Visited a firm that fits out bank branches. It wants a reception robot to brand, program and service itself: a wheeled figure about 1.5 m tall, with a head that turns and nods, two arms that stand still, and a touch screen in front. It greets customers, advertises, answers questions by voice and prints queue tickets. He expects to take 200 a year.

**What it must fit**
- His 21.5 inch upright touch panel and 58 mm ticket paper.
- His charging dock: 5 A for 24 V lithium packs, two sprung shoes 70 mm apart and 153 mm above the floor. The robot must be full again after 10 hours overnight.
- Gaps of 650 mm between queue barriers, driven unaided.

**Use**
- Eight hours on a charge.
- Indoors, on stone and tile that is sometimes freshly mopped, and dry access ramps of 1 in 12.
- At least 0.6 m/s, and a stop from full speed within 0.25 m on dry tile. It must see people and steps down, and stop when touched.
- The head looks 50 degrees to each side and nods 12 degrees each way.
- Children will hang on a hand (250 N). Fingers press the screen with up to 50 N. A push of 100 N at the shoulder, 1.1 m up, should not tip it over from any side.
- No more than 60 kg, so that two people can lift it over a step.
- Glossy, with no cable in sight.
- His technicians work alone in the branch: battery, fuses and electronics must come out with the robot standing.

**Money and our side**
He will sign if our cost for parts and labour stays near 4,500 euros. We build small series of sheet-metal equipment with formed covers. The tooling budget is 40,000 euros for the whole robot, and two fitters assemble each one at a bench, without a hoist.

---

**What the brief really asks for**

The robot is tall, narrow and front-heavy, and people lean on it. My mass goal is 45 kg, but the pieces add up to about 51, so every load below uses 51 kg, or 500 N. Three cases govern: a ramp of 1 in 12 pulls with 500 × 0.083 = 42 N; a child puts 250 N on a hand that lies 250 mm ahead of the axis and 201 to the side; and someone pushes the shoulder.

A 650 mm gap isn't a 650 mm robot, because it needs room to steer. I make the base round, 578 across, which leaves 36 mm on each side. The screen's lower corners swing round at about 385 mm from the axis, so the robot drives straight through a gap and turns in the open.

**Keeping two driven wheels on an uneven floor**

Two driven wheels stand in the middle, with two castors in front and two behind. Bolting the wheels rigidly to the chassis would be cheapest. But the castors touch the floor about 200 mm ahead and behind, so at the crest or foot of the ramp the middle is off the line by 200 × 200 / 400 × 0.083 = 8 mm. In the dip at the foot, rigid wheels would hang in the air.

So each wheel gets its own swing arm of 4.76 mm S355, laser cut and bent, with 6 degrees each way: about 10 mm at the tyre. A coil spring presses with 59 N at 166 mm from the pin, and the wheel stands at 100, which gives 98 N; the drive's own weight brings it to about 130 N.

The pin is only 42 mm above the floor. Braking therefore takes just 0.42 N off the tyre for each newton. At a friction of 0.4 the pair brakes with 88 N. With a delay of 70 ms, a stop from 0.6 m/s takes 0.042 + 0.104 = 0.15 m.

**Drives**

The ramp and rolling resistance ask about 52 N, or 2 N m at each 150 mm wheel. A bought 60 W brushless gearmotor with 30:1 gears gives 4.3 N m rated, and 100 rpm is 0.79 m/s, limited to 0.6. Its spring-applied brake holds 4.5 N m, or 120 N for the pair, against 42 on the ramp.

The wheel isn't hung on the gearhead's shaft. A keyed coupling drives a 15 mm axle in two 6202 bearings. With 400 N on the tyre, the outer one bears 400 × 46.5 / 17 = 1.1 kN, against a static rating near 3.7.

**A steel mast inside a soft skin**

Covers could carry the screen and arms, but then no cover could come off in the branch. Instead a 38.1 mm square steel tube rises from a deck and carries screen, arms, head and torso. The child on the hand and the screen's weight bend it with about 75 N m forward and 50 sideways. At its weakest section, the cable hole near the foot, that is about 50 MPa, and at most 150 at the hole's edge; S235 yields at 235.

The arms plug into a cross beam of the same tube. They are printed in ABS, which I don't trust at the elbow, so an aluminium bar of 19.05 mm runs through it. Alone it would carry 62.5 N m with 92 MPa; 6061-T6 yields at about 240.

The screen leans back 19.5 degrees and overhangs the base. The battery lies at the back for balance, on a tray of 7.94 mm steel that weighs 1.7 kg.

**Skins for 200 robots a year**

Mould tools for half-metre skirt and torso shells would swallow the tooling budget. I vacuum form them in 3 mm ABS and rout the openings. That asks for open shapes with draft, so skirt and torso are each split into front and back. A one-piece bell is no use in any case: it is about 500 mm across at the foot and about 218 at the waist, and could never pass the screen.

Injection moulding is left for small pieces that people see close up: face, back of head, cap, collar and one hand that serves both sides. That makes five tools. Small covers, strips and sensor mounts are sintered in PA12, and need none. The frame is laser cut, bent and welded in house.

**A head that turns without twisting its cables**

A servo under the head would be simple, but would sit where the cables must pass. A stepper stands beside the neck instead and drives a hollow shaft through a 3:1 belt. The shaft's 17 mm bore takes the three head cables; at 60 degrees each way a slip ring isn't worth its price. Turning about 0.01 kg m² up to 60 degrees/s in 0.1 s needs 0.1 N m, and the drive is rated at 0.8.

A servo tilts the head. Head and face weigh about 0.8 kg with their centre 60 mm above the axis, so even lying flat they would ask only 0.47 N m of its rated 1. Visitors will wrench at the head, so hard stops lie 5 degrees beyond the pan range and 3 beyond the tilt. The pan stops take 10 N m.

**Seeing, touching, stopping**

A laser scanner looks through a 35 mm slot round the front. A depth camera and a sonar add what stands higher in front, and three sonars look behind. Two sensors watch the floor 300 mm or more ahead of the front castors, and six more watch beside the castors and behind the wheels.

The bumper band trips a switch within 3.5 mm and meets its rubber stops at 16. No band that fits here could absorb a stop from full speed, so the robot creeps at 0.1 m/s near anything it sees, and then stops in 10 mm.

The stop button has two contacts. Each breaks its own relay channel to the drives and brakes.

**Power and cables**

24 V × 25 Ah / 58 W = 10.3 hours. The pack's 56 cells of 3.2 Ah, seven in series and eight abreast, fit a case of 190 × 125 × 72. On the dock the screen goes dark and saves 18 W, so 3.4 of the dock's 5 A are left for the pack, and it fills in about 8 hours. With the screen lit it would be 2.8 A and about 10 hours.

The loom climbs the mast, and the head's cables run inside it. Wheel drivers sit on the front of a plate on the mast, the power board with its fuses behind.

**Building it and opening it**

The two fitters build drives, neck and screen as units on the bench. The drives go under the chassis first, then ring, deck, mast and neck. After the torso's front, the screen hooks onto four started screws, so nobody holds it while threading them. The torso's back, the skirt, arms and head follow.

In the branch, six screws free the skirt. Its back uncovers fuses, boards and battery; the front draws out from under the closed torso for drivers and scanner.

**Check against the brief**

- Height 1.5 m: met, 1,500 mm.
- 650 mm gap: met in width when driving straight, 578 at the widest. Whether it steers itself within the 36 mm on each side is to be tested between his barriers.
- 60 kg: met by estimate, about 51, which two fitters must also lift off the bench without a hoist. The ballast below would leave nothing to spare, so the complete robot must be weighed. Where two people take hold has to be worked out.
- Panel, paper and dock: met in size. A 270 × 478 mm opening shows the 268 × 476 picture, the printer takes 58 mm paper, and the contacts stand 70 apart and 153 up. They lie 4 mm inside the band, so he must say how far his shoes reach.
- Eight hours, and full in ten: met by calculation, 10.3 and about 8. A 20 Ah pack would last 8.3 hours when new, but about 7.4 with a tenth of its capacity gone. The 25 Ah pack still gives 24 × 25 × 0.8 / 58 = 8.3 hours with a fifth gone, if the 58 W prove true when measured.
- Speed: met on the level, 0.6 m/s. On a ramp the robot slows to 0.3, so that it can still stop short.
- Stop within 0.25 m on dry tile: met by calculation, 0.15. On mopped tile a stop from 0.7 m/s would take about 0.31 and use up the step sensors' lead, so the controller limits top speed to 0.6: 0.04 + 0.20 = 0.24 m. The ballast below would make that 0.27, and the omni wheels cut the lead to 0.27, so stiffer drive springs must then put 155 N on each tyre: about 0.24 again. All this assumes a friction of 0.2, which must be measured on his wet floors. Astern, where braking presses the tyres down, a stop from 0.25 m/s would take about 46 mm on mopped tile, all of the drop sensors' lead of 46, so the robot backs at 0.1 m/s: 7 + 5 = 12 mm. That also suits the 46 − 30 = 16 mm that the omni wheels would leave.
- Dry ramp: met, 88 N of grip, and about 60 where the wheels droop 8 mm at its foot, against 42 to hold the robot and 52 to climb. With the ballast the climb takes about 61, but at the foot, where only half the slope counts, 588 × 0.042 + 12 = 37. A wet one only just holds.
- Seeing people and steps: to be tested. Stopping on touch: missed above the band, to be tested on it. The touch stop relies on the robot having slowed down first. Above the band it fails: screen and hands reach 385 and 357 mm from the axis, the band 289. Both need soft pressure-sensitive edges that stop the drives. How thick these must be to yield by the 12 mm that a stop from 0.1 m/s takes on mopped tile, and how their leads stay hidden, has to be worked out.
- Head: met, 60 and 15 degrees against 50 and 12.
- Voice and programming: four microphones above the screen and two speakers behind it are drawn; how well it understands customers in a noisy lobby is to be tested. What he can program himself has to be settled with him.
- Screen, 50 N: met for standing, at most 53 N m at the picture's top edge against 93 to tip backward; the mounting is to be tested.
- Hand, 250 N: to be tested, because printed ABS is in the path. I expect the robot to lean about 2 degrees and stand. The omni wheels below, which replace the castors, must carry 50 kg each.
- Shoulder, 100 N: missed. Forward it tips at (500 × 0.182 − 10) / 1.1 = 74 N, where the 10 N m are lost to a lean of 3 degrees on its springs; sideways at an estimated 83. A base of 640 would reach only about 87 forward and leave no room to steer. The free swing arms also let it begin to lean at about 20 N. Low ballast up to 60 kg, and omni wheels for castors, touching the floor 30 mm further out, must bring (588 × 0.212 − 10) / 1.1 = 104 N forward. Slantwise, over a front wheel and a drive wheel, the lever is only 0.181 m and gives at most (588 × 0.181 − 10) / 1.1 = 88 N, so one more omni wheel must stand in each front corner. The centre of mass, on which the 104 hangs, fit and load rating, stiffer drive springs and the other sides have to be worked out.
- Gloss: not shown. The covers are painted, but no gloss grade is set; samples of formed, printed and sintered pieces have to be agreed with him.
- No cable in sight: met. From the side, about 70 mm of the screen's four cables would show above the brackets, between screen and torso. A sintered hood, bonded between the brackets, covers them from inside the torso to 2 mm from the screen's back.
- Service standing up: met for battery, fuses and the boards behind the skirt. The screen's computer comes out once the screen, about 5 kg, is unhooked. Missed for drop sensors and bumper switches, which like the drives need the base on blocks. A jack stand must lift it and hold it upright, because the technician is alone; where it grips the robot and how wide it stands have to be worked out.
- 4,500 euros for each robot and 40,000 for tools: not costed, so open. Formed skins, five small tools, a laser-cut frame and bought drives serve it, but parts, labour, forms and tools have to be priced, with the changes below, before he signs.

Ballast and omni wheels, stiffer drive springs, touch edges and the jack stand hold up the release: the model doesn't have them yet.

design.py (build123d, millimetres) builds the pieces and their assembly, and ends with product, the parts list, where each made piece names the folder of its shop programs. Its other words: bodies: what moves as one, the first standing still; joins: how the copies of a body hold; joints: a tree, each at 0 in the pose drawn; stops: copies that meet at the end of a range; couples: gears, screws, belts and cables; rolls: how it runs on the floor; springs: their two ends; cables: drawn only; order: each copy with the way it comes from, and how far; show: about six seconds of the product at work; along: threaded on before the wire is fixed; yearly: how many are made in a year; spec: the ratings, loads, sizes and flows of such a product; drives: what moves each axis. Part 1 of 5:

FILE: design.py
"""Bank lobby reception robot: two drive wheels, each on its own sprung arm, a head that pans and tilts, fixed arms beside a portrait screen."""
import math
from bisect import bisect
from functools import cache

from build123d import *

SIDES = (-1, 1)
FRONT, BACK = SIDES
UP = (Align.CENTER, Align.CENTER, Align.MIN)
DOWN = (Align.CENTER, Align.CENTER, Align.MAX)

# ---------------------------------------------------------------- stock and fits
THICK, PLATE, SHEET, THIN, PCB = 7.94, 4.76, 3.04, 1.9, 1.6  # thicknesses of metal and boards
BEND_R = {PLATE: 5, SHEET: 4, THIN: 2}  # inside radii
SHELL, SKIN = 3, 2.5  # walls of formed covers, and of moulded or printed ones
SEAM, BOND, SLIP = 0.6, 0.1, 0.3  # gap between covers, glue line, play of a printed fit
CLEAR = {2.2: 2.6, 2.9: 3.3, 3: 3.4, 4: 4.5, 5: 5.5, 6: 6.6, 8: 9, 10: 11}  # clearance holes
PILOT = {2.2: 1.7, 2.9: 2.2}  # holes for screws that cut their own thread
DRAFT = 0.01  # slope of moulded walls, 0.6 degrees
TIGHT, EASY = 0.02, 0.02  # a pressed seat, N7, and a sliding one, g6 or H7
LEAD_IN = 0.5  # chamfer on shaft ends and bores

# ---------------------------------------------------------------- wheel drives
WHEEL_D, WHEEL_W, TRACK = 150, 36, 460
AXLE_Z = WHEEL_D / 2
GEAR_X = 140  # face of the gearhead; lengths along the axle count outward from it
GEAR_SQUARE, GEAR_HOLES, GEAR_PILOT, GEAR_SHAFT = 80, 66.5, (36, 4), (10, 22)  # 80 frame gearhead, four M5 on a 94 circle
GEAR_OFFSET = 15  # its shaft lies this far behind the middle of that square, and of the motor
GEAR_L, MOTOR_END, BRAKE_END, ENCODER_END = 42, (78, 88), (62, 118), (50, 132)  # diameter, and how far from the face each ends
WHEEL_BEARING = (15, 35, 11)  # 6202
BEARING_IN, AXLE_GAP = 38, 6  # place of the inner bearing; length of a spacer
BEARING_OUT = BEARING_IN + WHEEL_BEARING[2] + AXLE_GAP
HOUSING_END = BEARING_OUT + WHEEL_BEARING[2]
HUB_IN = TRACK / 2 - WHEEL_W / 2 - GEAR_X
HOUSING_SPIGOT, HOUSING_FLANGE, HOUSING_D, HOUSING_PCD, HOUSING_SHOULDER = 42, (66, 8), 46, 56, 30
AXLE_START, AXLE_END, AXLE_COLLAR, AXLE_TAP = 22.5, HUB_IN + WHEEL_W - 1, (19, 2.5), 15
COUPLING_AT, COUPLING_L, COUPLING_D, COUPLING_SCREW = 7, 28, 24, 7
SMALL_KEY, WHEEL_KEY = (3, 10, 1.8), (5, 22, 3)  # DIN 6885: width, length, depth in the shaft
KEY_AT = {"motor": 15.5, "axle": 29, "wheel": HUB_IN + WHEEL_W / 2}
PIVOT_Y, PIVOT_Z, PIVOT_D = -100, 42, 10  # low, so that braking takes little load off the tyre: 0.42 N for each N
BUSH = (12, 12, 18, 1)  # outside, length, flange, its thickness
BLOCK_X, BLOCK_L, BLOCK_W, BLOCK_HOLES = 6, 50, 28, (11, 39)
DOWEL, DOWEL_DEEP, BLOCK_DOWELS = (4, 12), 8, ((-8, 6), (8, 44))  # two pins square each block to the chassis: pressed in the block, sliding in the plate
DOWEL_PLAY = (EASY, 0.2)  # in the plate: the first pin places the block, the second has room for the scatter of their distance
LUG_X, WEB_Y, LUG_H, SWING_BEND_R = 62, -127, 28, 7
FORK_H, FORK_BLEND_Y, FORK_BLEND_R = 40, -108, 15  # the overhung wheel twists the fork, which is deepened above its pin and blends into the cheek
FORK_X = GEAR_X + PLATE - LUG_X  # inner side of the swing arm's fork
PIN_HEAD, PIN_L, PIN_GROOVE, GROOVE_AT = (14, 3), 66, (8, 1.05), LUG_X + 0.5  # groove for DIN 6799 8
SPRING_X, SPRING_Y, TAB_Z, TAB_W, TAB_END = 30, 66, 61.5, 36, 46
SPRING_D, SPRING_WIRE, SPRING_COILS, SPRING_FREE = 20, 1.8, 10, 99  # 130 N on each tyre: at a friction of 0.4 they brake with 88 N, at 0.2 with 47; a 5 degree ramp pulls with 44
ROD_D, ROD_L, ROD_STUD, ROD_SLOT, BUMP_L, DROOP_L = 8, 100, 11, (10, 20), 48, 12
SWING = 6  # degrees each way: 10.5 at the wheel; the foot and the crest of a 5 degree ramp take 9

# ---------------------------------------------------------------- chassis
CHASSIS_R, CHASSIS_Z = 270, 132
CHASSIS_TOP = CHASSIS_Z + PLATE
WHEEL_WELL = (48, 134)
LIGHTENING, LIGHTENING_D = [(-142, -160), (0, -135), (142, -160)], 70  # they take weight from the front
CASTOR_AT = [(76, -217), (130, 185)]  # as far out as they can swivel inside the band; the front pair stands under the screen
CASTOR_H, CASTOR_D, CASTOR_W, CASTOR_TRAIL = 70, 50, 20, 17
LEG_D, LEG_L = 38.1, CHASSIS_Z - CASTOR_H
POSTS, POST_D, POST_L, POST_TAP = [(122, -76), (122, 76)], 19.05, 111, 18
RING_POSTS, RING_POST_L = [(40, -92), (212, 82), (158, 162)], 105
BUMPER_TURNS = (0, 60, 120, 180, 240, 300)
BUMPER_WEB, BUMPER_IN, BUMPER_W, BUMPER_LOW, BUMPER_LOW_W, BUMPER_TAPER = 255, 222, 42, 58, 18, (72, 102)  # the foot is narrow, so that a driver reaches the screws from below
BUMPER_SCREW, BUFFER_R, BUMPER_SWITCH_Z = (230, 14), 235, 88
BAND_STOP, BAND_STOP_Z = (16, 14), 108  # the band meets these after 16, and squeezes them to half at 23
PLUNGER_GAP, PLUNGER = 2, 22  # the switch's nuts set the gap: it trips after 3 to 3.5, and would be home only at 24
DROP_TURNS, DROP_R = (19, 108, 145, 215, 252, 341), 262  # outboard of each castor, and behind each wheel
BATTERY, BATTERY_Y, BATTERY_PLAY, BATTERY_SOCKET = (190, 125, 72), 146, 0.5, (-48, -56)
STRAP_Y, STRAP_W, STRAP_HALF, STRAP_FOOT = 116, 40, 100, 23
BATTERY_PAD, PAD_SQUEEZE, TRAY_W, TRAY_HOLES = (170, 40, 6), 2, 218, (206, 96)
EAR_L, EAR_T = 9, 2  # fixing ears of drivers, converter and computers
CONTROL_BOARD, CONTROL_AT, BOARD_EDGE, STANDOFF = (90, 130), (-135, 0), 5, 10
MOTOR_WAY, MOTOR_WAY_D = (64, -86), 22  # the motors' cables rise through chassis, ring, liner and deck
SENSOR_WAY, REAR_WAY, SENSOR_WAY_D = (200, 0), (224, 32), 12  # for each bumper switch's cable; the rear one passes the battery
SCANNER_Y, SCANNER_Z, SCANNER_D, SCANNER_BASE, SCANNER_HEAD, SCANNER_HOLES = -205, 170, 50, 36, 34, (18, 24)
STAND_W, STAND_Y, STAND_END, STAND_SCREW = 30, -172, -133, (8, -141)  # it hangs from the deck's nose

# ---------------------------------------------------------------- base covers
BAND_R, BAND_LOW, BAND_TOP, BAND_DRAFT, BAND_ROUND = 289, 25, 117, 3.5, 14
BAND_OPENING, TONGUE_W, TONGUE_R, CASTOR_ROOM = 272, 30, 225, 49
RING = [(285, 105), (277.5, 165), (257, 225)]  # (r, z) on its outline; the band stands 5 proud of its rim, and is hit first
RING_LOW, SLOT_FLOOR, RING_ROUND = 119, 210, 5
RING_TOP = CHASSIS_TOP + RING_POST_L + SHELL
STEP_R, STEP_DRAFT, STEP_CORNER = 257.5, 10, 16  # the raised back of the ring, which ends the scanner slot
STEP_FRONT = [(275, 28), (185, -28), (118, -122)]  # the slot's back wall, on the +x side
LINER_R, HATCHWAY, HATCHWAY_Y, POST_WAY = 245, (204, 280), 74, 23
BEAM_WAY = (16, 224)  # notch in the liner for each step sensor: width, where it begins
REAR_SONARS, REAR_SONAR_Z, SONAR_D = (140, 180, 220), 178, 18
CONTACTS, CONTACT_Z, CONTACT = (173, 187), 152, (18, 5, 19)  # head, its height, shank
CONTACT_NECK = (8, 3.8)  # passes through the ring, so that the nuts draw up on brass; a wave washer holds it in the ABS
LARGE_WASHER, CONTACT_LUG, CONTACT_SPRING = (5.3, 15, 1.2), (5.3, 9.5, 0.8), (5.3, 11, 1.2)  # bore, outside, thickness
LUG_BARREL = (4.5, 8, 15)  # across; where it begins and ends

# ---------------------------------------------------------------- deck and mast
DECK_Z = RING_TOP + SHELL
DECK_TOP = DECK_Z + PLATE
DECK = [(70, -150), (110, -108), (197, -80), (197, 72), (135, 135), (128, 172), (102, 172), (102, 78)]  # the +x half; the battery passes its notch
SIDE_WAY, SIDE_WAY_X = (12, 112), 78
NOSE_X, NOSE_Y, NOSE_Z, NOSE_W, NOSE_HOLE = 52, -175, 290, 24, 11  # tabs with a grommet each, for the skirt's pegs
PEG, PEG_HEAD, GROMMET_LIP = 7, 8.4, 1.5
# Two step sensors look down through the scanner slot at the floor 355 to each side and 507 ahead: 300 or more before the front castors, from any side
LOOK_TURN, LOOK_R, LOOK_BEND, LOOK_W, LOOK_L, LOOK_HOLE = 35, 201, 57, 24, 33, 20
LOOK_D, LOOK_BODY, LOOK_OUT = 12, 40, 3  # M12 x 1 barrel
TAB, COVER_HOLE = 18, 6  # width of the cover tabs; a cover floats 1 each way under its flanged screws, and is set by its seams
TAIL_TURNS, TAIL_Z = (128, 232), 281
PAD = (4.3, 9, 1.5)  # washer between a flat tab and the hollow cover: bore, outside, thickness
PAD_DEEP = SHELL + PAD[2] + 0.1
NAV, NAV_AT, CONVERTER, CONVERTER_Y = (110, 110, 36), (142, 0), (56, 62, 24), -102
FAN_Y, FAN_BRIDGE, FAN_STAND, FAN_FOOT, FAN_SCREW = 138, (240, 18), (72, 86), 30, (113, 158)  # width and height of the bracket's rib, and of its middle
FAN_Z, FAN = 303, (60, 50, 56)  # frame, screws, opening
FOOT, FOOT_HOLES, WELD_NUT = 140, 110, (14, 6.5, 10.5)  # DIN 929 M8: flats, height, pilot
TUBE, TUBE_WALL, TUBE_R = 38.1, 2, 3
COLUMN_Z, BEAM_Z, BEAM_L = DECK_TOP + PLATE, 1106, 230
COLUMN_TOP, CHEST_Z = BEAM_Z - TUBE / 2, BEAM_Z + TUBE / 2
COLUMN_WAY_Z, TUBE_WAY_D = 310, 20
RACK, RACK_Z, RACK_STANDOFF = (164, 116), 405, 12  # a plate on the column: power board behind, wheel drivers in front, each under one half of the skirt
POWER_BOARD, DRIVER, DRIVER_X = (140, 110), (56, 84, 26), 53
WAIST_SCREW_Z, WAIST_TURNS = 558, (48, 132, 228, 312)  # the front pair shows on the skirt
HIP_SCREW_Z, HIP_SCREW_X, CHEST_SCREW_Z, CHEST_SCREW_X = 755, 48, 1146, 45
CARRIER_HUB, CARRIER_PLAY, CARRIER_DROP, LOOM_WAY, LOOM_Y = 112, 0.4, 21, (56, 20), 35
CHEST_PLATE, CHEST_X = (170, 104), 25
ARM_SCREW_X, ARM_PLUG, ARM_PLUG_X = (82, 104), 33.5, 72

# ---------------------------------------------------------------- skirt
BELL = [(255, 230), (241, 270), (214, 317), (182, 365), (151, 413), (127, 461), (114, 505), (109, 555), (110, 595), (116, 630), (124, 660), (130, 680)]  # (r, z)
SKIRT_LOW = 245.5
BELT_SIDE, BELT_FRONT, BELT_HALF, BELT_GAP = 658, 616, 124, 1  # the seam with the torso dips in front
STRIP_Y, STRIP_Z = (-12, 12), {"skirt": (275, 500), "belt": (506, 647), "hip": (662, 880), "waist": (886, 1075)}  # laps behind each side seam
WAIST_STRIP_T = 3.5  # thicker where hands grip the robot
PRINTER_AT = Pos(0, -151, 452) * Rot(63, 0, 0)
POD_W, POD_H, POD_DEEP, POD_SPLAY = 116, 124, 64, (22, 35, 15)  # splay of sides, top and bottom
PRINTER_FACE, PRINTER_DOOR, PRINTER_BODY, PRINTER_SCREW = (94, 106, 4.5), (78, 97), (76, 90, 50), (85, 70)
POD_OPENING, POD_OPENING_Z = (92, 104), 444
DEPTH_PORT = (96, 34, -172, 348)  # depth camera window: width, height, y, z
WINDOW_RIM = (3, 3)  # width and height of the rim round that window
SONAR_PORT = (54, 29, -212, 291)
PORT_PLATE, PORT_SCREW, PANE = (132, 262, 380), {DEPTH_PORT: 57, SONAR_PORT: 36}, 2
VENT, VENT_X, VENT_PITCH, VENT_ROWS = (48, 7), (-88, 0, 88), 14, 4
SWITCH_Z, SWITCH_D, STOP_Z, STOP_D, RELEASE_Z, RELEASE_D = 420, 20, 1050, 22, 820, 16
INLET_Z, INLET_D = 380, 16  # socket for the charger's lead

# ---------------------------------------------------------------- torso and arms
TORSO = [(595, 111, 111), (630, 117, 117), (665, 127, 126), (707, 140, 137), (755, 147, 142), (805, 141, 135), (850, 125, 119), (882, 102, 96),
         (905, 83, 78), (940, 74, 69), (990, 87, 75), (1025, 105, 84), (1060, 126, 93), (1100, 146, 101), (1140, 157, 104), (1170, 152, 98),
         (1195, 132, 87), (1212, 101, 72), (1220, 70, 54), (1224, 40, 32)]  # (z, half width, half depth)
NECKLINE_HALF, NECKLINE = 74, {FRONT: (1197, 20), BACK: (1211, 8)}  # lowest point and corner radius
BIB, BIB_Z = (58, 180), 912  # opening behind the screen
SPEAKER_X, SPEAKER_Y, SPEAKER_Z, SPEAKER_DUCT = 34, -104, 795, 46  # two boxed speakers face forward through the belly, behind the screen
SPEAKER_BOX, SPEAKER_EARS, SPEAKER_SEAL, SPEAKER_SQUEEZE = (64, 54, 44), [(-26, -21), (26, 21)], (54, 3), 1
BAFFLE, GRILLE_SLOT, GRILLE_PITCH, GRILLE_LENGTHS = (134, 54), 7, 11, (26, 42, 42, 26)  # the baffle passes between the hip carrier's tabs and the screen's brackets
ARM_NOTCH, KEYHOLE = 44, 11  # notch for the arm's plug, holes that its screws go in by
COLLAR_AT = Pos(0, 0, 1209) * Rot(7, 0, 0)
COLLAR_RIM, COLLAR_CONE = (102, 1200), 48  # its edge under the torso's neckline
NECK_D, NECK_FLARE = 70, 17
UPPER_ARM = [(900, 177, 225, 24), (940, 176, 227, 25), (1000, 168, 226, 28), (1050, 147, 223, 31), (1090, 118, 217, 35), (1125, 104, 204, 37),
             (1155, 104, 183, 33), (1172, 110, 160, 23), (1180, 120, 140, 10)]  # (z, inner x, outer x, half depth)
ARM_WEB_X, ARM_WEB_T, ARM_WEB_H = 158, 5, 52  # a web in the shoulder ties the plug to the arm's front and back walls
ELBOW_X, ELBOW_Z = 201, 897
ELBOW_PLUG, ELBOW_CORNER, ELBOW_SEAT, ELBOW_FLOOR, ELBOW_LAND = 32, 6, -18, -24, 27
ELBOW_PLAY = 0.5  # plug and socket are both printed and painted
ELBOW_ROOT, ELBOW_SOLID = (12, 12), 24  # height and angle of the flare at the plug's root; the sleeve is solid to this far ahead of the elbow
CORE_D, CORE_L, CORE_TAP, CORE_VENT, ARM_WALL = 19.05, 100, 12, 9, 3.2  # an aluminium bar runs up through each elbow
SLEEVE = [(-58, -6, 6, 6), (-50, -17, 17, 15), (-30, -27, 28, 26), (0, -34, 35, 33), (50, -39, 40, 36), (120, -41, 42, 36), (180, -39, 39, 32),
          (212, -37, 37, 28), (222, -36, 36, 26)]  # (ahead of the elbow, low, high, half width)
SLEEVE_FULL, SLEEVE_FLAT, WRIST, WRIST_PLUG = 2.6, 29, 212, 20  # each side is a flat oval, with a crease round it
HAND_L, HAND_H, HAND_W, HAND_TIP, HAND_ROUND = 76, 72, 54, 34, 24
HAND_WALL = 4.4

# ---------------------------------------------------------------- screen
SCREEN_AT = Pos(0, -263, 900) * Rot(70.5, 0, 0)  # middle of the front face; it leans back 19.5 degrees
SCREEN_W, SCREEN_H, SCREEN_CORNER = 330, 558, 14
BEZEL_DEEP, BEZEL_ROUND, BEZEL_DRAFT = 24, 7, 3
PICTURE, PICTURE_CORNER = (270, 478), 4  # opening for a 21.5 inch panel
GLASS, GASKET, GASKET_SQUEEZE, PANEL_BACK = (293, 497), 4, 1.3, 18  # a 21.5 inch LCD module, 292.2 x 495.6, under its touch glass
DISPLAY_PLATE, TAPE, TAPE_X, CLINCH = (170, 420), (25, 400, 1), 70, {3: 4.2, 4: 7.1, 5: 6.4}  # CLINCH: holes for standoffs and nuts
PLATE_BACK = PANEL_BACK + TAPE[2] + THIN
VESA, VESA_STANDOFF, VESA_HOLE, BACK_SPACER = 100, 22, 8.5, (7.4, 14, 17)  # VESA 100; the steel standoffs pass through the back and bear on the rails
BACK_DEEP, HUMP = PLATE_BACK + BACK_SPACER[2] + SHELL, (284, 512)  # the back lies unclamped between nylon spacers and the rails
RAIL_FACE = PLATE_BACK - THIN + VESA_STANDOFF
BOSS, BOSS_X, BOSS_Y = (10, 16), 152.5, (-240, -80, 80, 240)
SCREEN_WAY, SCREEN_WAY_Y, COMPUTER, COMPUTER_Y = (50, 22), 90, (80, 130, 14), 165
RAIL_L, RAIL_OUT, RAIL_DEEP, RAIL_PLAY = 150, 62, 78, 0.25
RAIL_SLOT, RAIL_DROP = (40, 63), 9  # the screen is pushed over its started screws, and drops this far
WEDGE_Z, WEDGE_BACK, WEDGE_NOSE = (868, 965), 10, (54, 48, 72)
CABLE_HOOD = (56, 100), (43, 185)  # its edges, up the screen from the middle; its ends, behind the screen's face. It passes over the rail nuts
CREST_W, CREST_TOP_W, CREST_H, CREST_FACE, CREST_BACK = 148, 132, 42, 3, 36  # camera pod on top of the screen
MIC_X, MIC_UP, LENS_UP, LENS_D = (-54, -18, 18, 54), 11, 30, 12
MIC_BOARD, MIC_BOARD_UP, MIC_BOARD_DEEP, MIC_SCREW_X = (118, 17), 13, 11, 36
SOUND_HOLE, MIC_PORT, MIC_DUCT, MIC_SEAL, MIC_SQUEEZE = 0.5, 3, 7, 1.5, 0.5  # a duct and a foam ring seal each microphone to its hole
CREST_SCREW_X, LID_SCREW, CREST_WAY = 64, (50, 31), 9
CREST_FOOT = 16  # depth of its screws and cable way behind the screen's face

# ---------------------------------------------------------------- neck
NECK_POST_L, NECK_POSTS = 28, [(-44, -42), (-44, 42), (98, -42), (98, 42)]
NECK_Z = CHEST_Z + PLATE + NECK_POST_L
NECK_TOP = NECK_Z + PLATE
NECK_BEARING = (25, 37, 7)  # 6805; each has one ring pressed and one that slides into place with retaining compound
NECK_L, NECK_HOUSING_D, NECK_SPIGOT, NECK_FLANGE, NECK_PCD, NECK_WAIST, COLLAR_PCD = 84, 54, 46, (74, 6), 64, 33, 46
PULLEY_L = 24
SHAFT_LOW, SHAFT_TOP, SHAFT_D, SHAFT_BORE, SHAFT_STEP, YOKE_HOLES = NECK_Z - PULLEY_L, 1288, 36, 17, (28, 3), 19
BELT_PITCH, BELT_W, BELT_T, BIG_TEETH, SMALL_TEETH = 3, 9, 1.3, 60, 20  # HTD 3M
STEPPER_X, STEPPER, STEPPER_L, STEPPER_HOLES, STEPPER_PILOT = 64.7, 42.3, 40, 31, 22  # NEMA 17; the centres suit a 255 mm belt
STEPPER_PLATE, TENSION_Y, BELT_SLACK, BELT_TAKE_UP, SMALL_SCREW_Z = (44, 76), 31, 5, 2, 17  # the plate slides in to fit the belt, and out to tension it
PAN_RANGE, PAN_STOP, STOP_R, FINGER_Z, HOME_X = 60, 65, 36, 18.5, -47.5
STOP_PIN, FINGER = (6, 14), (5, 35)  # a dowel, and a screw of class 12.9: they bear a twist of 10 N m on the head
FINGER_POCKET = (5.1, 2.5)  # the screw's tip stands in the shaft, and keys pulley, home flag and stop to the head
TILT_Z, TILT_RANGE, TILT_STOP = 1320, 15, 18
YOKE_HALF, YOKE_Y, YOKE_TOP = 30, (-22, 42), 1338
YOKE_LEDGE, YOKE_NOSE, YOKE_TIP = (-56, -45), (1352, 1360), 4  # the tilt's stops, as they lie on the cradle: a ledge under the web's hem, a nose on its back
SERVO, SERVO_Y, SERVO_HOLES, HORN_HOLES = (40, 20), 10, (49, 10), 14
CRADLE_HALF, CRADLE_Y, CRADLE_Z, CRADLE_LOBE = 48, -55, (1328, 1352, 1434), 14
IDLER, IDLER_SEAT = (5, 16, 5), 15.99  # 625, and its reamed seat
FACE_SCREWS = [(-34, 1343), (34, 1343), (0, 1425)]
BALL_R, BALL_TOP = 66, 1304
NECK_OPENING, NECK_ENDS = 76, {FRONT: 62, BACK: 60}  # at full tilt its ends stay 12 from the neck
THROAT_R, THROAT_Z, THROAT_T = 59, 1285, 1.2  # a shelf in the head runs 2 from the ball

# ---------------------------------------------------------------- head
HEAD_Y, HEAD_Z = -4, 1380
HEAD_AT = Pos(0, HEAD_Y, HEAD_Z)
HEAD = [(0, -127), (40, -118), (73, -93), (98, -58), (110, -28), (114, 0), (108, 37), (86, 78), (47, 109), (0, 120)]  # (r, z)
CAP_AT = Pos(0, -9, 74.5) * Rot(9, 0, 0)  # the cap's edge is lower in front
CAP_LENS_Z, CAP_LENS_D = 75, 9
CAP_SCREW, LUG = (60, -45, 56), (12, 2)
EAR_X, EAR_D, EAR_TOP_D, EAR_H, DISC_D, DISC_CROWN = 95, 121, 103, 18, 98, 7
EAR_HOLE, EAR_BORE, EAR_WALL, EAR_SCREWS, BARB, HOOK = 60, 54, 3.8, 58, 0.8, 2.6
EYE_TURN, EYE_Z, PUPIL_D = 23.5, 16, 35
EYE = [(0, 29), (19, 20), (30, -3), (27, -20), (0, -27)]  # half of the lit surround
EYE_RIM, EYE_FLARE = 4, 29  # depth of that outline under the pupil's crown; half angle of the seat
EYE_DEEP, EYE_BOARD_D, EYE_BOARD_DEEP, EYE_SCREW = 11, 56, 19, 11
MOUTH_Z, MOUTH_W, MOUTH_SAG = -50, 56, (3, 14)  # its corners; how far each lip hangs
MOUTH_BACK = -80


# ================================================================ modelling helpers
def polar(r, angle):
    """A place in plan; the angle counts from straight ahead (-y) toward +x."""
    return r * math.sin(math.radians(angle)), -r * math.cos(math.radians(angle))


def both(points):
    """Points on the +x side, and their mirror images."""
    return [(s * p[0], *p[1:]) for p in points for s in SIDES]


def corners(w, h):
    return both([(w / 2, -h / 2), (w / 2, h / 2)])


def facing(origin, way):
    """A place whose z axis points along way."""
    return Plane(origin, z_dir=way).location


def meridian(points, wall=0):
    """A smooth line in XZ that rises through (r, z) points, moved toward -x by wall. It meets the axis square."""
    points = [Vector(r, 0, z) for r, z in points]
    ends = [(1, 0, 0), (-1, 0, 0)] if points[0].X == 0 else None
    draw = lambda through: Edge.make_three_point_arc(*through) if len(points) == 3 else Edge.make_spline(through, ends, scale=False)
    line, count = draw(points), 2 if len(points) == 3 else 40
    return draw([line @ (k / count) + (line % (k / count)).cross(Vector(0, 1, 0)) * wall for k in range(count + 1)]) if wall else line


def reach(line):
    """The x of a meridian as a function of z."""
    points = [line @ (k / 300) for k in range(301)]
    heights = [p.Z for p in points]

    def at(z):
        k = min(max(bisect(heights, z), 1), 300)
        a, b = points[k - 1], points[k]
        return a.X + (b.X - a.X) * (z - a.Z) / (b.Z - a.Z)
    return at


def spun(line):
    """The solid that a meridian encloses about Z."""
    low, high = line @ 0, line @ 1
    back = [p for p in (high, Vector(0, 0, high.Z), Vector(0, 0, low.Z), low)]
    edges = [Edge.make_line(a, b) for a, b in zip(back, back[1:]) if (a - b).length > 1e-4]
    return Solid.revolve(Face(Wire([line, *edges])), 360, Axis.Z)


def lofted(rows, wall=0, full=2, span=None, count=24):
    """A smooth body along Z through rows (z, x0, x1, half depth), smaller by wall; full: 2 for ellipses, more for squarer sections."""
    lines = [meridian([(s * row[k], row[0]) for row in rows], wall) for s, k in ((-1, 1), (1, 2), (1, 3))]
    left, right, depth = map(reach, lines)
    low, high = span or (max((l @ 0).Z for l in lines), min((l @ 1).Z for l in lines))
    inside = [z for z in ((lines[1] @ (k / 600)).Z for k in range(601)) if low < z < high]
    heights = [low, *(inside[len(inside) * k // count] for k in range(1, count)), high]
    wires = []
    for z in heights:
        a, b, mid = (right(z) + left(z)) / 2, depth(z), (right(z) - left(z)) / 2
        turns = [(math.cos(k * math.pi / 12), math.sin(k * math.pi / 12)) for k in range(24)]
        points = [(c / (n := (abs(c) ** full + abs(s) ** full) ** (1 / full)), s / n) for c, s in turns]
        wires.append(Wire([Edge.make_spline([Vector(mid + a * c, b * s, z) for c, s in points], periodic=True, parameters=list(range(25)))]))
    return Solid.make_loft(wires)


def block(x, y, z):
    """A box between pairs of coordinates."""
    (x0, x1), (y0, y1), (z0, z1) = sorted(x), sorted(y), sorted(z)
    return Solid.make_box(x1 - x0, y1 - y0, z1 - z0, Plane((x0, y0, z0)))


def rod(d, start, end):
    way = Vector(end) - Vector(start)
    return Solid.make_cylinder(d / 2, way.length, Plane(start, z_dir=way))


def turned(profile):
    """A solid of revolution about Z from (r, z) corners."""
    with BuildPart() as part:
        with BuildSketch(Plane.XZ):
            Polygon(*profile, align=None)
        revolve(axis=Axis.Z)
    return part.part


def funnel(r, angle):
    """A cone that opens upward about Z by this half angle, with radius r at z = 0."""
    slope = math.tan(math.radians(angle))
    return turned([(0, -r / slope), (r + 80 * slope, 80), (0, 80)])


def rounded(points, radius):
    """A polygon with round corners."""
    with BuildSketch() as sketch:
        Polygon(*points, align=None)
        fillet(sketch.vertices(), radius)
    face = sketch.face()
    return face if face.normal_at().Z > 0 else -face


def cut(*tools):
    add(list(tools), mode=Mode.SUBTRACT)


def keep(tool):
    add(tool, mode=Mode.INTERSECT)


def folded(plane, path, t, width, radius=None):
    """A bent strip: path gives the corners of one face in the plane, the metal lies to its left, half the width to each side."""
    points, radius = [Vector(*p) for p in path], radius or BEND_R[t]
    ways = [(b - a).normalized() for a, b in zip(points, points[1:])]
    lefts = [Vector(-w.Y, w.X) for w in (ways[0], *ways, ways[-1])]
    others = [p + (a + b) * (t / (1 + a.dot(b))) for p, a, b in zip(points, lefts, lefts[1:])]
    with BuildSketch() as profile:
        Polygon(*points, *others[::-1], align=None)
        for k in range(1, len(points) - 1):
            inner, outer = (others[k], points[k]) if ways[k - 1].cross(ways[k]).Z > 0 else (points[k], others[k])
            fillet(profile.vertices().sort_by_distance(inner)[0], radius)
            fillet(profile.vertices().sort_by_distance(outer)[0], radius + t)
    return prism(plane, profile.face(), -width / 2, width / 2)


def prism(plane, face, start, end):
    """A flat outline laid in the plane and drawn along its normal."""
    return Solid.extrude(plane.offset(start) * face, plane.z_dir * (end - start))


def oblong(w, h, at=(0, 0), radius=None):
    """A rectangle with round corners; with no radius given, a slot."""
    with BuildSketch() as sketch:
        with Locations(at):
            if radius:
                RectangleRounded(w, h, radius)
            else:
                SlotOverall(max(w, h), min(w, h), rotation=90 * (h > w))
    return sketch.face()


def holes(d, places, depth=None):
    """Holes at these places: through all, or flat ended along -z."""
    with Locations(*places):
        Cylinder(d / 2, depth or 4000, align=DOWN if depth else Align.CENTER, mode=Mode.SUBTRACT)


def tapped_hole(d, z, way, depth):
    """A blind thread on the Z axis, from z along way (1 or -1), with its tap drill."""
    core = (d - PITCH[d]) / 2
    floor = depth + 4 * PITCH[d]
    return turned([(r, z + way * h) for r, h in [(0, 0), (d / 2, 0), (d / 2, depth), (core, depth), (core, floor), (0, floor + 0.6 * core)]])


def on_round(points, z, angle):
    """A place on a cover that is round about Z: z axis out of the surface, y axis upward."""
    radius = reach(meridian(points))
    return Rot(0, 0, angle) * Plane((0, -radius(z), z), x_dir=(1, 0, 0), z_dir=(0, -1, radius(z - 0.5) - radius(z + 0.5))).location


def on_torso(x, side, z):
    """A place on the torso's front or back, z axis out of the surface."""
    wide, deep = (reach(meridian([(row[k], row[0]) for row in TORSO])) for k in (1, 2))
    y = lambda x, z: side * deep(z) * math.sqrt(1 - (x / wide(z)) ** 2)
    return facing((x, y(x, z), z), Vector(y(x - 0.5, z) - y(x + 0.5, z), 1, y(x, z - 0.5) - y(x, z + 0.5)) * side)


def way_of(place):
    return Plane(place).z_dir


# ================================================================ places that several pieces share
PITCH = {2.5: 0.45, 3: 0.5, 4: 0.7, 5: 0.8, 6: 1, 8: 1.25, 10: 1.5}
BARREL, FINE = 8, 1  # M8 x 1 on barrel sensors
AXLES = [Plane((s * GEAR_X, 0, AXLE_Z), x_dir=(0, 0, 1), z_dir=(s, 0, 0)).location for s in SIDES]  # z outward, x up; the robot's right side first
MOTORS = [AXLES[0] * Rot(0, 0, 180), AXLES[1]]  # y forward
GEAR_SCREWS = [(x, GEAR_OFFSET + y) for x, y in corners(GEAR_HOLES, GEAR_HOLES)]
PIVOTS = [Plane((s * FORK_X, PIVOT_Y, PIVOT_Z), x_dir=(0, 0, 1), z_dir=(s, 0, 0)).location for s in SIDES]
RODS = both([(GEAR_X + SPRING_X, SPRING_Y)])
CASTORS = both(CASTOR_AT)
HOUSING_HOLES = [polar(HOUSING_PCD / 2, a) for a in (0, 90, 180, 270)]
BLOCK_SCREWS = both([(FORK_X + BLOCK_X + x, PIVOT_Y) for x in BLOCK_HOLES])
DOWEL_SEATS = [facing((CHASSIS_Z - PIVOT_Z, *p), (1, 0, 0)) for p in BLOCK_DOWELS]
DOWELS = [tuple((at * Pos(0, 0, BLOCK_X) * seat).position)[:2] for at in PIVOTS for seat in DOWEL_SEATS]
BUMPERS = [Rot(0, 0, a - 90) for a in BUMPER_TURNS]  # x outward
SENSOR_WAYS = [tuple((at * Pos(REAR_WAY if turn == 180 else SENSOR_WAY)).position)[:2] for turn, at in zip(BUMPER_TURNS, BUMPERS)]
DROPS = [polar(DROP_R, a) for a in DROP_TURNS]
BUMPER_HOLES = [(BUMPER_SCREW[0], s * BUMPER_SCREW[1]) for s in SIDES]
BATTERY_BAY = [v + 2 * BATTERY_PLAY for v in BATTERY[:2]]
BAY_TOP = CHASSIS_Z + BATTERY[2] + BATTERY_PAD[2] - PAD_SQUEEZE
STRAP_DEEP = DECK_TOP + THIN - BAY_TOP
STRAP_HOLES = both([(STRAP_HALF + STRAP_FOOT - 9, STRAP_Y)])
TRAY_SCREWS = [(x, BATTERY_Y + y) for x, y in corners(*TRAY_HOLES)]
POWER_HOLES = corners(*(v - 2 * BOARD_EDGE for v in POWER_BOARD))
RACK_AT = Plane((0, TUBE / 2, RACK_Z), x_dir=(1, 0, 0), z_dir=(0, 1, 0)).location  # z backward, y down
POWER_AT, DRIVERS = RACK_AT * Pos(0, 0, RACK_STANDOFF), [RACK_AT * Pos(s * DRIVER_X, 0) * Rot(180, 0, 0) for s in SIDES]
CONTROL_HOLES = corners(*(v - 2 * BOARD_EDGE for v in CONTROL_BOARD))
CONTROL_POSTS = [(CONTROL_AT[0] + x, CONTROL_AT[1] + y) for x, y in CONTROL_HOLES]
NECK_HOLES = [polar(NECK_PCD / 2, a) for a in (45, 135, 225, 315)]
COLLAR_HOLES = [polar(COLLAR_PCD / 2, a) for a in (0, 120, 240)]
STEPPER_SCREWS = [(STEPPER_X + x, y) for x, y in corners(STEPPER_HOLES, STEPPER_HOLES)]
TENSION_SCREWS = [(STEPPER_X, s * TENSION_Y) for s in SIDES]
STOP_PINS = [polar(STOP_R, 270 + s * (PAN_STOP + math.degrees(math.asin((STOP_PIN[0] + FINGER[0]) / 2 / STOP_R)))) for s in SIDES]
SERVO_SCREWS = [(SERVO_Y + y, TILT_Z + z) for y, z in corners(*SERVO_HOLES)]
SCREEN_BOSSES = both([(BOSS_X, y) for y in BOSS_Y])
WAIST_SCREWS = [on_round(BELL, WAIST_SCREW_Z, a) for a in WAIST_TURNS]
TAIL_SCREWS = [on_round(BELL, TAIL_Z, a) for a in TAIL_TURNS]
HIP_SCREWS = {side: [on_torso(s * HIP_SCREW_X, side, HIP_SCREW_Z) for s in SIDES] for side in SIDES}
CHEST_SCREWS = {side: [on_torso(s * CHEST_SCREW_X, side, CHEST_SCREW_Z) for s in SIDES] for side in SIDES}
SWITCH_AT, STOP_AT, RELEASE_AT = on_round(BELL, SWITCH_Z, 180), on_torso(0, BACK, STOP_Z), on_torso(0, BACK, RELEASE_Z)
INLET_AT = on_round(BELL, INLET_Z, 180)
NOSE_SEATS = [facing((s * NOSE_X, NOSE_Y, NOSE_Z), (0, 1, 0)) for s in SIDES]
LOOKS = [Rot(0, 0, s * LOOK_TURN - 90) for s in SIDES]  # x outward
LOOK_SEATS = [at * Pos(LOOK_R, 0, DECK_Z) * Rot(0, -LOOK_BEND, 0) * Pos(LOOK_HOLE, 0, PLATE) for at in LOOKS]  # the beam runs along -z
SONAR_PLACES = [on_round(RING, REAR_SONAR_Z, a) for a in REAR_SONARS]
CONTACT_PLACES = [on_round(RING, CONTACT_Z, a) for a in CONTACTS]
FAN_AT, BAFFLE_AT = (Plane((0, y, z), x_dir=(1, 0, 0), z_dir=(0, -1, 0)).location for y, z in ((FAN_Y, FAN_Z), (SPEAKER_Y, SPEAKER_Z)))  # z forward, y up
SPEAKERS = both([(SPEAKER_X, 0)])
SPEAKER_HOLES = [(x + u, v) for x, _ in SPEAKERS for u, v in SPEAKER_EARS]
SPEAKER_GAP = SPEAKER_SEAL[1] - SPEAKER_SQUEEZE
CREST_Y = SCREEN_H / 2
CREST_SEAT = Pos(0, CREST_Y - (BEZEL_DEEP - CREST_FOOT) * math.tan(math.radians(BEZEL_DRAFT)), -CREST_FOOT) * Rot(BEZEL_DRAFT - 90, 0, 0)  # on the bezel's top wall
ARM_SEATS = [(s * x, BEAM_Z) for s in SIDES for x in ARM_SCREW_X]
FOREARMS = [Pos(s * ELBOW_X, 0, ELBOW_Z) for s in SIDES]
AHEAD = Plane((0, 0, 0), x_dir=(0, 0, 1), z_dir=(0, -1, 0)).location  # z forward, x up
EYE_AT, CAP_LENS_AT = on_round(HEAD[1:-1], EYE_Z, 0), on_round(HEAD[1:-1], CAP_LENS_Z, 0)
EYES = [Rot(0, 0, s * EYE_TURN) for s in SIDES]
EARS = [Plane((s * EAR_X, 0, 0), x_dir=(0, 0, 1), z_dir=(s, 0, 0)).location for s in SIDES]
TILT = [Plane((0, 0, TILT_Z), x_dir=(0, s, 0), z_dir=(s, 0, 0)).location for s in SIDES]  # z outward, y up


def ears(size, at=(0, 0)):
    """The two fixing holes of a boxed unit."""
    return [(at[0], at[1] + s * (size[1] + EAR_L) / 2) for s in SIDES]


CONVERTER_AT = Pos(0, CONVERTER_Y, DECK_TOP) * Rot(0, 0, 90)
CONVERTER_HOLES = [tuple((CONVERTER_AT * Pos(p)).position)[:2] for p in ears(CONVERTER)]
COMPUTER_AT = Pos(0, COMPUTER_Y, -PLATE_BACK) * Rot(0, 180, 0) * Rot(0, 0, 90)  # on the display's plate
COMPUTER_HOLES = [tuple((COMPUTER_AT * Pos(p)).position)[:2] for p in ears(COMPUTER)]
FAN_HOLES = [(s * FAN[1] / 2, s * FAN[1] / 2) for s in SIDES]


# ================================================================ wheel drives
def keyseat(key, z, shaft):
    w, length, deep = key
    return prism(Plane.YZ, oblong(w, length, (0, z)), shaft / 2 - deep, shaft)


def make_left_swing_arm():
    """Carries the gearmotor and the bearing housing; its fork is bent inward, clear of the castor. Origin: on the axle, at the gearhead's face; x outward."""
    pivot, tab, lug = PIVOT_Z - AXLE_Z, TAB_Z - AXLE_Z, FORK_X - GEAR_X
    half, low, bend = GEAR_SQUARE / 2 + 2, pivot - LUG_H / 2, SWING_BEND_R + PLATE
    high = low + FORK_H
    near, far, front = SPRING_Y - TAB_W / 2, SPRING_Y + TAB_W / 2, -half - GEAR_OFFSET
    with BuildPart() as arm:
        with BuildSketch(Plane.YZ) as cheek:
            Polygon((WEB_Y + bend, low), (front, low), (half, -half), (half, 2), (near, 2), (near, tab + bend), (far, tab + bend),
                    (far, 14), (half - GEAR_OFFSET, half - 1), (front, half - 1), (FORK_BLEND_Y, high), (WEB_Y + bend, high), align=None)
            fillet([v for v in cheek.vertices() if abs(abs(v.Y) - half) < 2 or abs(v.Y - 14) < 0.1], 5)
            fillet(cheek.vertices().sort_by_distance((FORK_BLEND_Y, high))[0], FORK_BLEND_R)
        extrude(amount=PLATE, dir=(1, 0, 0))
        add(folded(Plane.XY.offset(low + FORK_H / 2), [(lug, PIVOT_Y + 16), (lug, WEB_Y), (PLATE, WEB_Y), (PLATE, PIVOT_Y)], PLATE, FORK_H, SWING_BEND_R))
        add(folded(Plane.XZ.offset(-SPRING_Y), [(0, 6), (0, tab), (TAB_END, tab)], PLATE, TAB_W, SWING_BEND_R))
        across = lambda points: [facing((0, *p), (1, 0, 0)) for p in points]
        holes(HOUSING_SPIGOT + SLIP, across([(0, 0)]))
        holes(CLEAR[5], across([(-ahead, up) for up, ahead in GEAR_SCREWS]))
        holes(4, across(HOUSING_HOLES))
        holes(PIVOT_D, across([(PIVOT_Y, pivot)]))
        cut(prism(Plane.XY, oblong(*ROD_SLOT, (SPRING_X, SPRING_Y)), tab - 1, tab + PLATE + 1))
    return arm.part


def make_right_swing_arm():
    with BuildPart() as arm:
        add(make_left_swing_arm().mirror(Plane.YZ))
    return arm.part


def make_bearing_housing():
    """Centres on the gearhead's pilot; two 6202 seats with a shoulder between them."""
    seat, wide, top = (WHEEL_BEARING[1] - TIGHT) / 2, WHEEL_BEARING[2], PLATE + HOUSING_FLANGE[1]
    pilot, spigot, flange, barrel, c = GEAR_PILOT[0] / 2, HOUSING_SPIGOT / 2, HOUSING_FLANGE[0] / 2, HOUSING_D / 2, LEAD_IN
    with BuildPart() as housing:
        with BuildSketch(Plane.XZ):
            Polygon((pilot + c, c), (spigot - c, c), (spigot, 2 * c), (spigot, PLATE), (flange - c, PLATE), (flange, PLATE + c), (flange, top - c), (flange - c, top),
                    (barrel, top), (barrel, HOUSING_END - c), (barrel - c, HOUSING_END), (seat + c, HOUSING_END), (seat, HOUSING_END - c), (seat, BEARING_OUT),
                    (HOUSING_SHOULDER / 2, BEARING_OUT), (HOUSING_SHOULDER / 2, BEARING_IN + wide), (seat, BEARING_IN + wide), (seat, BEARING_IN),
                    (pilot, BEARING_IN - 1), (pilot, 2 * c), align=None)
        revolve(axis=Axis.Z)
        holes(CLEAR[4], HOUSING_HOLES)
    return housing.part


def make_axle():
    """Ends in a keyed stub for the coupling; collar, bearings, spacers and wheel are drawn tight by the end screw."""
    stub, journal, collar, c = GEAR_SHAFT[0] / 2 - 0.01, WHEEL_BEARING[0] / 2, AXLE_COLLAR[0] / 2, LEAD_IN
    with BuildPart() as axle:
        with BuildSketch(Plane.XZ):
            Polygon((0, AXLE_START), (stub - c, AXLE_START), (stub, AXLE_START + c), (stub, BEARING_IN - AXLE_COLLAR[1]), (collar, BEARING_IN - AXLE_COLLAR[1]),
                    (collar, BEARING_IN), (journal, BEARING_IN), (journal, AXLE_END - c), (journal - c, AXLE_END), (0, AXLE_END), align=None)
        revolve(axis=Axis.Z)
        cut(tapped_hole(6, AXLE_END, -1, AXLE_TAP), keyseat(SMALL_KEY, KEY_AT["axle"], GEAR_SHAFT[0]), keyseat(WHEEL_KEY, KEY_AT["wheel"], WHEEL_BEARING[0]))
    return axle.part


def sleeve(bore, outside, length):
    with BuildPart() as part:
        Cylinder(outside / 2, length, align=UP)
        Hole(bore / 2)
        chamfer(part.edges().filter_by(GeomType.CIRCLE), min(LEAD_IN, (outside - bore) / 10))
    return part.part


def make_axle_spacer():
    return sleeve(WHEEL_BEARING[0] + 0.1, AXLE_COLLAR[0], AXLE_GAP)


def keyway(key, shaft, length):
    return block((0, shaft / 2 + key[0] - key[2] + 0.2), (-key[0] / 2, key[0] / 2), (0, length))


def make_coupling():
    with BuildPart() as coupling:
        add(sleeve(GEAR_SHAFT[0], COUPLING_D, COUPLING_L))
        cut(keyway(SMALL_KEY, GEAR_SHAFT[0], COUPLING_L), rod(4, (0, 0, COUPLING_SCREW), (-COUPLING_D, 0, COUPLING_SCREW)))
    return coupling.part

def make_pivot_block():
    """Hangs under the chassis; z along the pin, x up."""
    rise, r = CHASSIS_Z - PIVOT_Z, (DOWEL[0] - TIGHT) / 2
    with BuildPart() as part:
        with BuildSketch():
            Circle(BLOCK_W / 2)
            Rectangle(rise, BLOCK_W, align=(Align.MIN, Align.CENTER))
            Circle(BUSH[0] / 2, mode=Mode.SUBTRACT)
        extrude(amount=BLOCK_L)
        chamfer([e for e in part.edges().filter_by(GeomType.CIRCLE) if e.radius < BUSH[0]], LEAD_IN)
        cut(*[facing((rise, 0, z), (1, 0, 0)) * tapped_hole(6, 0, -1, AXLE_TAP) for z in BLOCK_HOLES])
        cut(*copies(turned([(0, 0), (r + LEAD_IN, 0), (r, -LEAD_IN), (r, -DOWEL_DEEP - 1), (0, -DOWEL_DEEP - 1 - 0.6 * r)]), DOWEL_SEATS))
    return part.part


def make_pivot_pin():
    r, (head, high), (groove, wide), at, c = PIVOT_D / 2 - 0.02, PIN_HEAD, PIN_GROOVE, GROOVE_AT, LEAD_IN
    return turned([(0, -high), (head / 2 - c, -high), (head / 2, c - high), (head / 2, 0), (r, 0), (r, at), (groove / 2, at), (groove / 2, at + wide),
                   (r, at + wide), (r, PIN_L - c), (r - c, PIN_L), (0, PIN_L)])


SPRING_FITTED = CHASSIS_Z - TAB_Z - PLATE


def make_spring():
    with BuildPart() as spring:
        Cylinder(SPRING_D / 2, SPRING_FITTED, align=UP)
        Hole(SPRING_D / 2 - SPRING_WIRE)
    return spring.part


# ================================================================ chassis
def make_chassis():
    """The battery stands on its tray, located by the opening."""
    with BuildPart() as chassis:
        Cylinder(CHASSIS_R, PLATE, align=UP)
        cut(prism(Plane.XY, oblong(*BATTERY_BAY, (0, BATTERY_Y), 2), 0, PLATE))
        cut(*[prism(Plane.XY, oblong(*WHEEL_WELL, at, 8), 0, PLATE) for at in both([(TRACK / 2, 0)])])
        holes(MOTOR_WAY_D, both([MOTOR_WAY]))
        holes(SENSOR_WAY_D, SENSOR_WAYS)
        holes(LIGHTENING_D, LIGHTENING)
        holes(CLEAR[10], CASTORS)
        holes(CLEAR[6], both(POSTS) + BLOCK_SCREWS)
        for k, play in enumerate(DOWEL_PLAY):
            holes(DOWEL[0] + play, DOWELS[k::2])
        holes(BARREL, DROPS)
        holes(6, RODS)
        holes(4, both(RING_POSTS) + TRAY_SCREWS + [at * Pos(p) for at in BUMPERS for p in BUMPER_HOLES])
    return chassis.part


def pillar(d, length, thread, depth):
    with BuildPart() as part:
        Cylinder(d / 2, length, align=UP)
        chamfer(part.edges().filter_by(GeomType.CIRCLE), LEAD_IN)
        cut(tapped_hole(thread, 0, 1, depth), tapped_hole(thread, length, -1, depth))
    return part.part


def make_post():
    return pillar(POST_D, POST_L, 6, POST_TAP)


def make_castor_leg():
    with BuildPart() as leg:
        add(pillar(LEG_D, LEG_L, 10, POST_TAP))
        holes(10 - PITCH[10], [(0, 0)])
    return leg.part


def make_bumper_bracket():
    """Carries a rubber mount, a stop and a switch for the band; x outward from the robot's axis."""
    (low, high), wide, narrow = BUMPER_TAPER, BUMPER_W / 2, BUMPER_LOW_W / 2
    with BuildPart() as bracket:
        add(folded(Plane.XZ, [(BUMPER_IN, BUMPER_LOW), (BUMPER_WEB, BUMPER_LOW), (BUMPER_WEB, CHASSIS_Z), (BUMPER_IN, CHASSIS_Z)], PLATE, BUMPER_W))
        with BuildSketch(Plane.YZ):
            Polygon((narrow, 0), (wide, 0), (wide, high), (narrow, low), align=None)
            mirror(about=Plane.YZ)
        extrude(amount=BUMPER_WEB + 1, dir=(1, 0, 0), mode=Mode.SUBTRACT)
        holes(CLEAR[4], [(*p, CHASSIS_Z) for p in BUMPER_HOLES], PLATE)
        holes(4, [(BUFFER_R, 0, BUMPER_LOW + PLATE)], PLATE)
        holes(BARREL + 0.5, [facing((BUMPER_WEB, 0, BUMPER_SWITCH_Z), (1, 0, 0))], PLATE)
    return bracket.part


def make_battery_strap():
    """A top hat that hangs upside down in the deck's notch; its foam pad presses the pack onto the tray."""
    half, end = STRAP_HALF, STRAP_HALF + STRAP_FOOT
    with BuildPart() as strap:
        add(folded(Plane.XZ, [(end, THIN), (half, THIN), (half, STRAP_DEEP), (-half, STRAP_DEEP), (-half, THIN), (-end, THIN)], THIN, STRAP_W))
        holes(CLEAR[4], [(x, 0) for x, _ in STRAP_HOLES])
    return strap.part


def make_battery_tray():
    """Closes the chassis between the rear castors. It is thick, and with the pack it weighs against the screen's overhang."""
    with BuildPart() as tray:
        with BuildSketch():
            RectangleRounded(TRAY_W, BATTERY_BAY[1], 6)
        extrude(amount=THICK)
        holes(CLEAR[4], corners(*TRAY_HOLES))
    return tray.part


def make_scanner_stand():
    """With the skirt's front off and two screws out, it lifts out with the scanner through ring and liner."""
    floor = SCANNER_Z - SHEET
    with BuildPart() as stand:
        add(folded(Plane.YZ, [(SCANNER_Y - 19, floor), (STAND_Y, floor), (STAND_Y, DECK_TOP), (STAND_END, DECK_TOP)], SHEET, STAND_W))
        fillet(stand.edges().filter_by(Axis.Z).group_by(Axis.Y)[0], 6)
        holes(CLEAR[4], both([STAND_SCREW]))
        holes(CLEAR[3], [(x, SCANNER_Y + y) for x, y in corners(*SCANNER_HOLES)])
    return stand.part


def make_contact():
    """Meets the dock's sprung shoe; the lead's lug lies between two nuts on its M5 shank."""
    (head, high, shank), (neck, long) = CONTACT, CONTACT_NECK
    return turned([(0, -shank), (2, -shank), (2.5, LEAD_IN - shank), (2.5, -long), (neck / 2, -long), (neck / 2, 0), (head / 2, 0), (head / 2, high - 1), (head / 2 - 1, high), (0, high)])


# ================================================================ deck and mast
def cover_tab(screw, z, t, start):
    """A leg that lies at height z and is bent up behind a cover's screw, with its M4 thread. It begins start from the robot's axis."""
    seat, out = (screw * Pos(0, 0, -PAD_DEEP)).position, way_of(screw)
    level = Vector(out.X, out.Y).normalized()
    far = seat.dot(level)
    plane = Plane(Vector(seat.X, seat.Y) - level * far, x_dir=level, z_dir=level.cross(Vector(0, 0, 1)))
    lean = out.Z / out.dot(level)
    with BuildPart() as tab:
        add(folded(plane, [(start, z), (far + (seat.Z - z) * lean, z), (far - 8 * lean, seat.Z + 8)], t, TAB))
        holes(4, [screw], PAD_DEEP + t + 1)
    return tab.part


def look_arm():
    """Reaches out along x, and is bent up at its end for a step sensor."""
    rise = math.radians(LOOK_BEND)
    return folded(Plane.XZ, [(140, DECK_Z), (LOOK_R, DECK_Z), (LOOK_R + LOOK_L * math.cos(rise), DECK_Z + LOOK_L * math.sin(rise))], PLATE, LOOK_W)


def make_deck():
    with BuildPart() as deck:
        add(prism(Plane.XY, rounded(DECK + [(-x, y) for x, y in DECK[::-1]], 8), DECK_Z, DECK_TOP))
        add([cover_tab(at, DECK_Z, PLATE, 170) for at in TAIL_SCREWS] + copies(look_arm(), LOOKS))
        add([folded(Plane.YZ.offset(s * NOSE_X), [(NOSE_Y, NOSE_Z + NOSE_W / 2), (NOSE_Y, DECK_Z), (DECK[0][1] + 5, DECK_Z)], PLATE, NOSE_W) for s in SIDES])
        holes(NOSE_HOLE, [at * Pos(0, 0, PLATE) for at in NOSE_SEATS], PLATE)
        holes(LOOK_D, LOOK_SEATS, PLATE)
        cut(*[prism(Plane.XY, oblong(*SIDE_WAY, (s * SIDE_WAY_X, 0)), DECK_Z, DECK_TOP) for s in SIDES])
        holes(11, both(RING_POSTS[:1]))
        holes(MOTOR_WAY_D, both([MOTOR_WAY]))
        holes(CLEAR[6], both(POSTS))
        holes(WELD_NUT[2] + SLIP, corners(FOOT_HOLES, FOOT_HOLES))
        holes(4, ears(NAV, NAV_AT) + CONVERTER_HOLES + STRAP_HOLES + both([FAN_SCREW, STAND_SCREW]))
        holes(3, CONTROL_POSTS)
    return deck.part


def make_fan_bracket():
    """Bridges the deck's notch, behind the battery's strap."""
    (span, rib), (wide, high) = FAN_BRIDGE, FAN_STAND
    with BuildPart() as bracket:
        add(folded(Plane.YZ, [(FAN_Y, DECK_TOP + rib), (FAN_Y, DECK_TOP), (FAN_Y + FAN_FOOT, DECK_TOP)], THIN, span))
        add(prism(Plane.XZ, oblong(wide, high - rib / 2, (0, DECK_TOP + high / 2 + rib / 4), 5), -FAN_Y - THIN, -FAN_Y))
        holes(CLEAR[4], both([FAN_SCREW]))
        holes(FAN[2], [FAN_AT], THIN)
        holes(CLEAR[3], [FAN_AT * Pos(p) for p in FAN_HOLES], THIN)
    return bracket.part


def make_electrics_plate():
    """Welded to the column's back. The wheel drivers are screwed to its front, and shed their heat into it; clinched standoffs carry the power board."""
    with BuildPart() as plate:
        with BuildSketch():
            RectangleRounded(*RACK, 6)
        extrude(amount=SHEET)
        holes(CLINCH[3], POWER_HOLES)
        holes(4, both(ears(DRIVER, (DRIVER_X, 0))))
    return plate.part


def make_foot():
    with BuildPart() as foot:
        with BuildSketch():
            RectangleRounded(FOOT, FOOT, 12)
        extrude(amount=PLATE)
        holes(CLEAR[8], corners(FOOT_HOLES, FOOT_HOLES))
        holes(TUBE_WAY_D, [(0, 0)])
    return foot.part


def tube(plane, start, end):
    with BuildPart() as part:
        with BuildSketch(plane.offset(start)):
            RectangleRounded(TUBE, TUBE, TUBE_R)
            RectangleRounded(TUBE - 2 * TUBE_WALL, TUBE - 2 * TUBE_WALL, TUBE_R - TUBE_WALL, mode=Mode.SUBTRACT)
        extrude(amount=end - start)
    return part.part


def make_column():
    """The head's cables run down inside it and leave at the back."""
    with BuildPart() as column:
        add(tube(Plane.XY, COLUMN_Z, COLUMN_TOP))
        holes(TUBE_WAY_D, [facing((0, TUBE / 2, COLUMN_WAY_Z), (0, 1, 0))], TUBE_WALL)
    return column.part


def make_shoulder_beam():
    """The arms plug into its ends."""
    with BuildPart() as beam:
        add(tube(Plane.YZ, -BEAM_L / 2, BEAM_L / 2))
        holes(TUBE_WAY_D, [(0, 0)])
        holes(CLEAR[5], [facing((s * x, TUBE / 2, 0), (0, 1, 0)) for s in SIDES for x in ARM_SCREW_X], TUBE_WALL)
    return beam.part


def carrier(screws):
    """A hub with a tab for each cover screw. A jig sets its height and clamps it to two faces of the column for welding."""
    z = screws[0].position.Z - CARRIER_DROP
    way = oblong(TUBE + CARRIER_PLAY, TUBE + CARRIER_PLAY, (CARRIER_PLAY / 2, CARRIER_PLAY / 2), TUBE_R)
    with BuildPart() as part:
        add(rod(CARRIER_HUB, (0, 0, z), (0, 0, z + PLATE)))
        add([cover_tab(at, z, PLATE, 30) for at in screws])
        cut(*[prism(Plane.XY, face, z, z + PLATE) for face in (way, *(oblong(*LOOM_WAY, (0, s * LOOM_Y)) for s in SIDES))])
    return part.part


def make_waist_carrier():
    return carrier(WAIST_SCREWS)


def make_hip_carrier():
    return carrier(HIP_SCREWS[FRONT] + HIP_SCREWS[BACK])


def make_chest_carrier():
    with BuildPart() as part:
        add(prism(Plane.XY, oblong(*CHEST_PLATE, (CHEST_X, 0), 8), CHEST_Z, CHEST_Z + PLATE))
        add([cover_tab(at, CHEST_Z, PLATE, 40) for side in SIDES for at in CHEST_SCREWS[side]])
        holes(SHAFT_BORE, [(0, 0)])
        holes(4, NECK_POSTS)
    return part.part


def on_screen(up, deep):
    """The (y, z) of a point that lies up the screen from its middle, deep behind its face."""
    return tuple((SCREEN_AT * Pos(0, up, -deep)).position)[1:]


RAIL_X, RAIL_SCREWS = TUBE / 2 + SHEET + RAIL_PLAY, [s * RAIL_SLOT[0] + RAIL_DROP for s in SIDES]
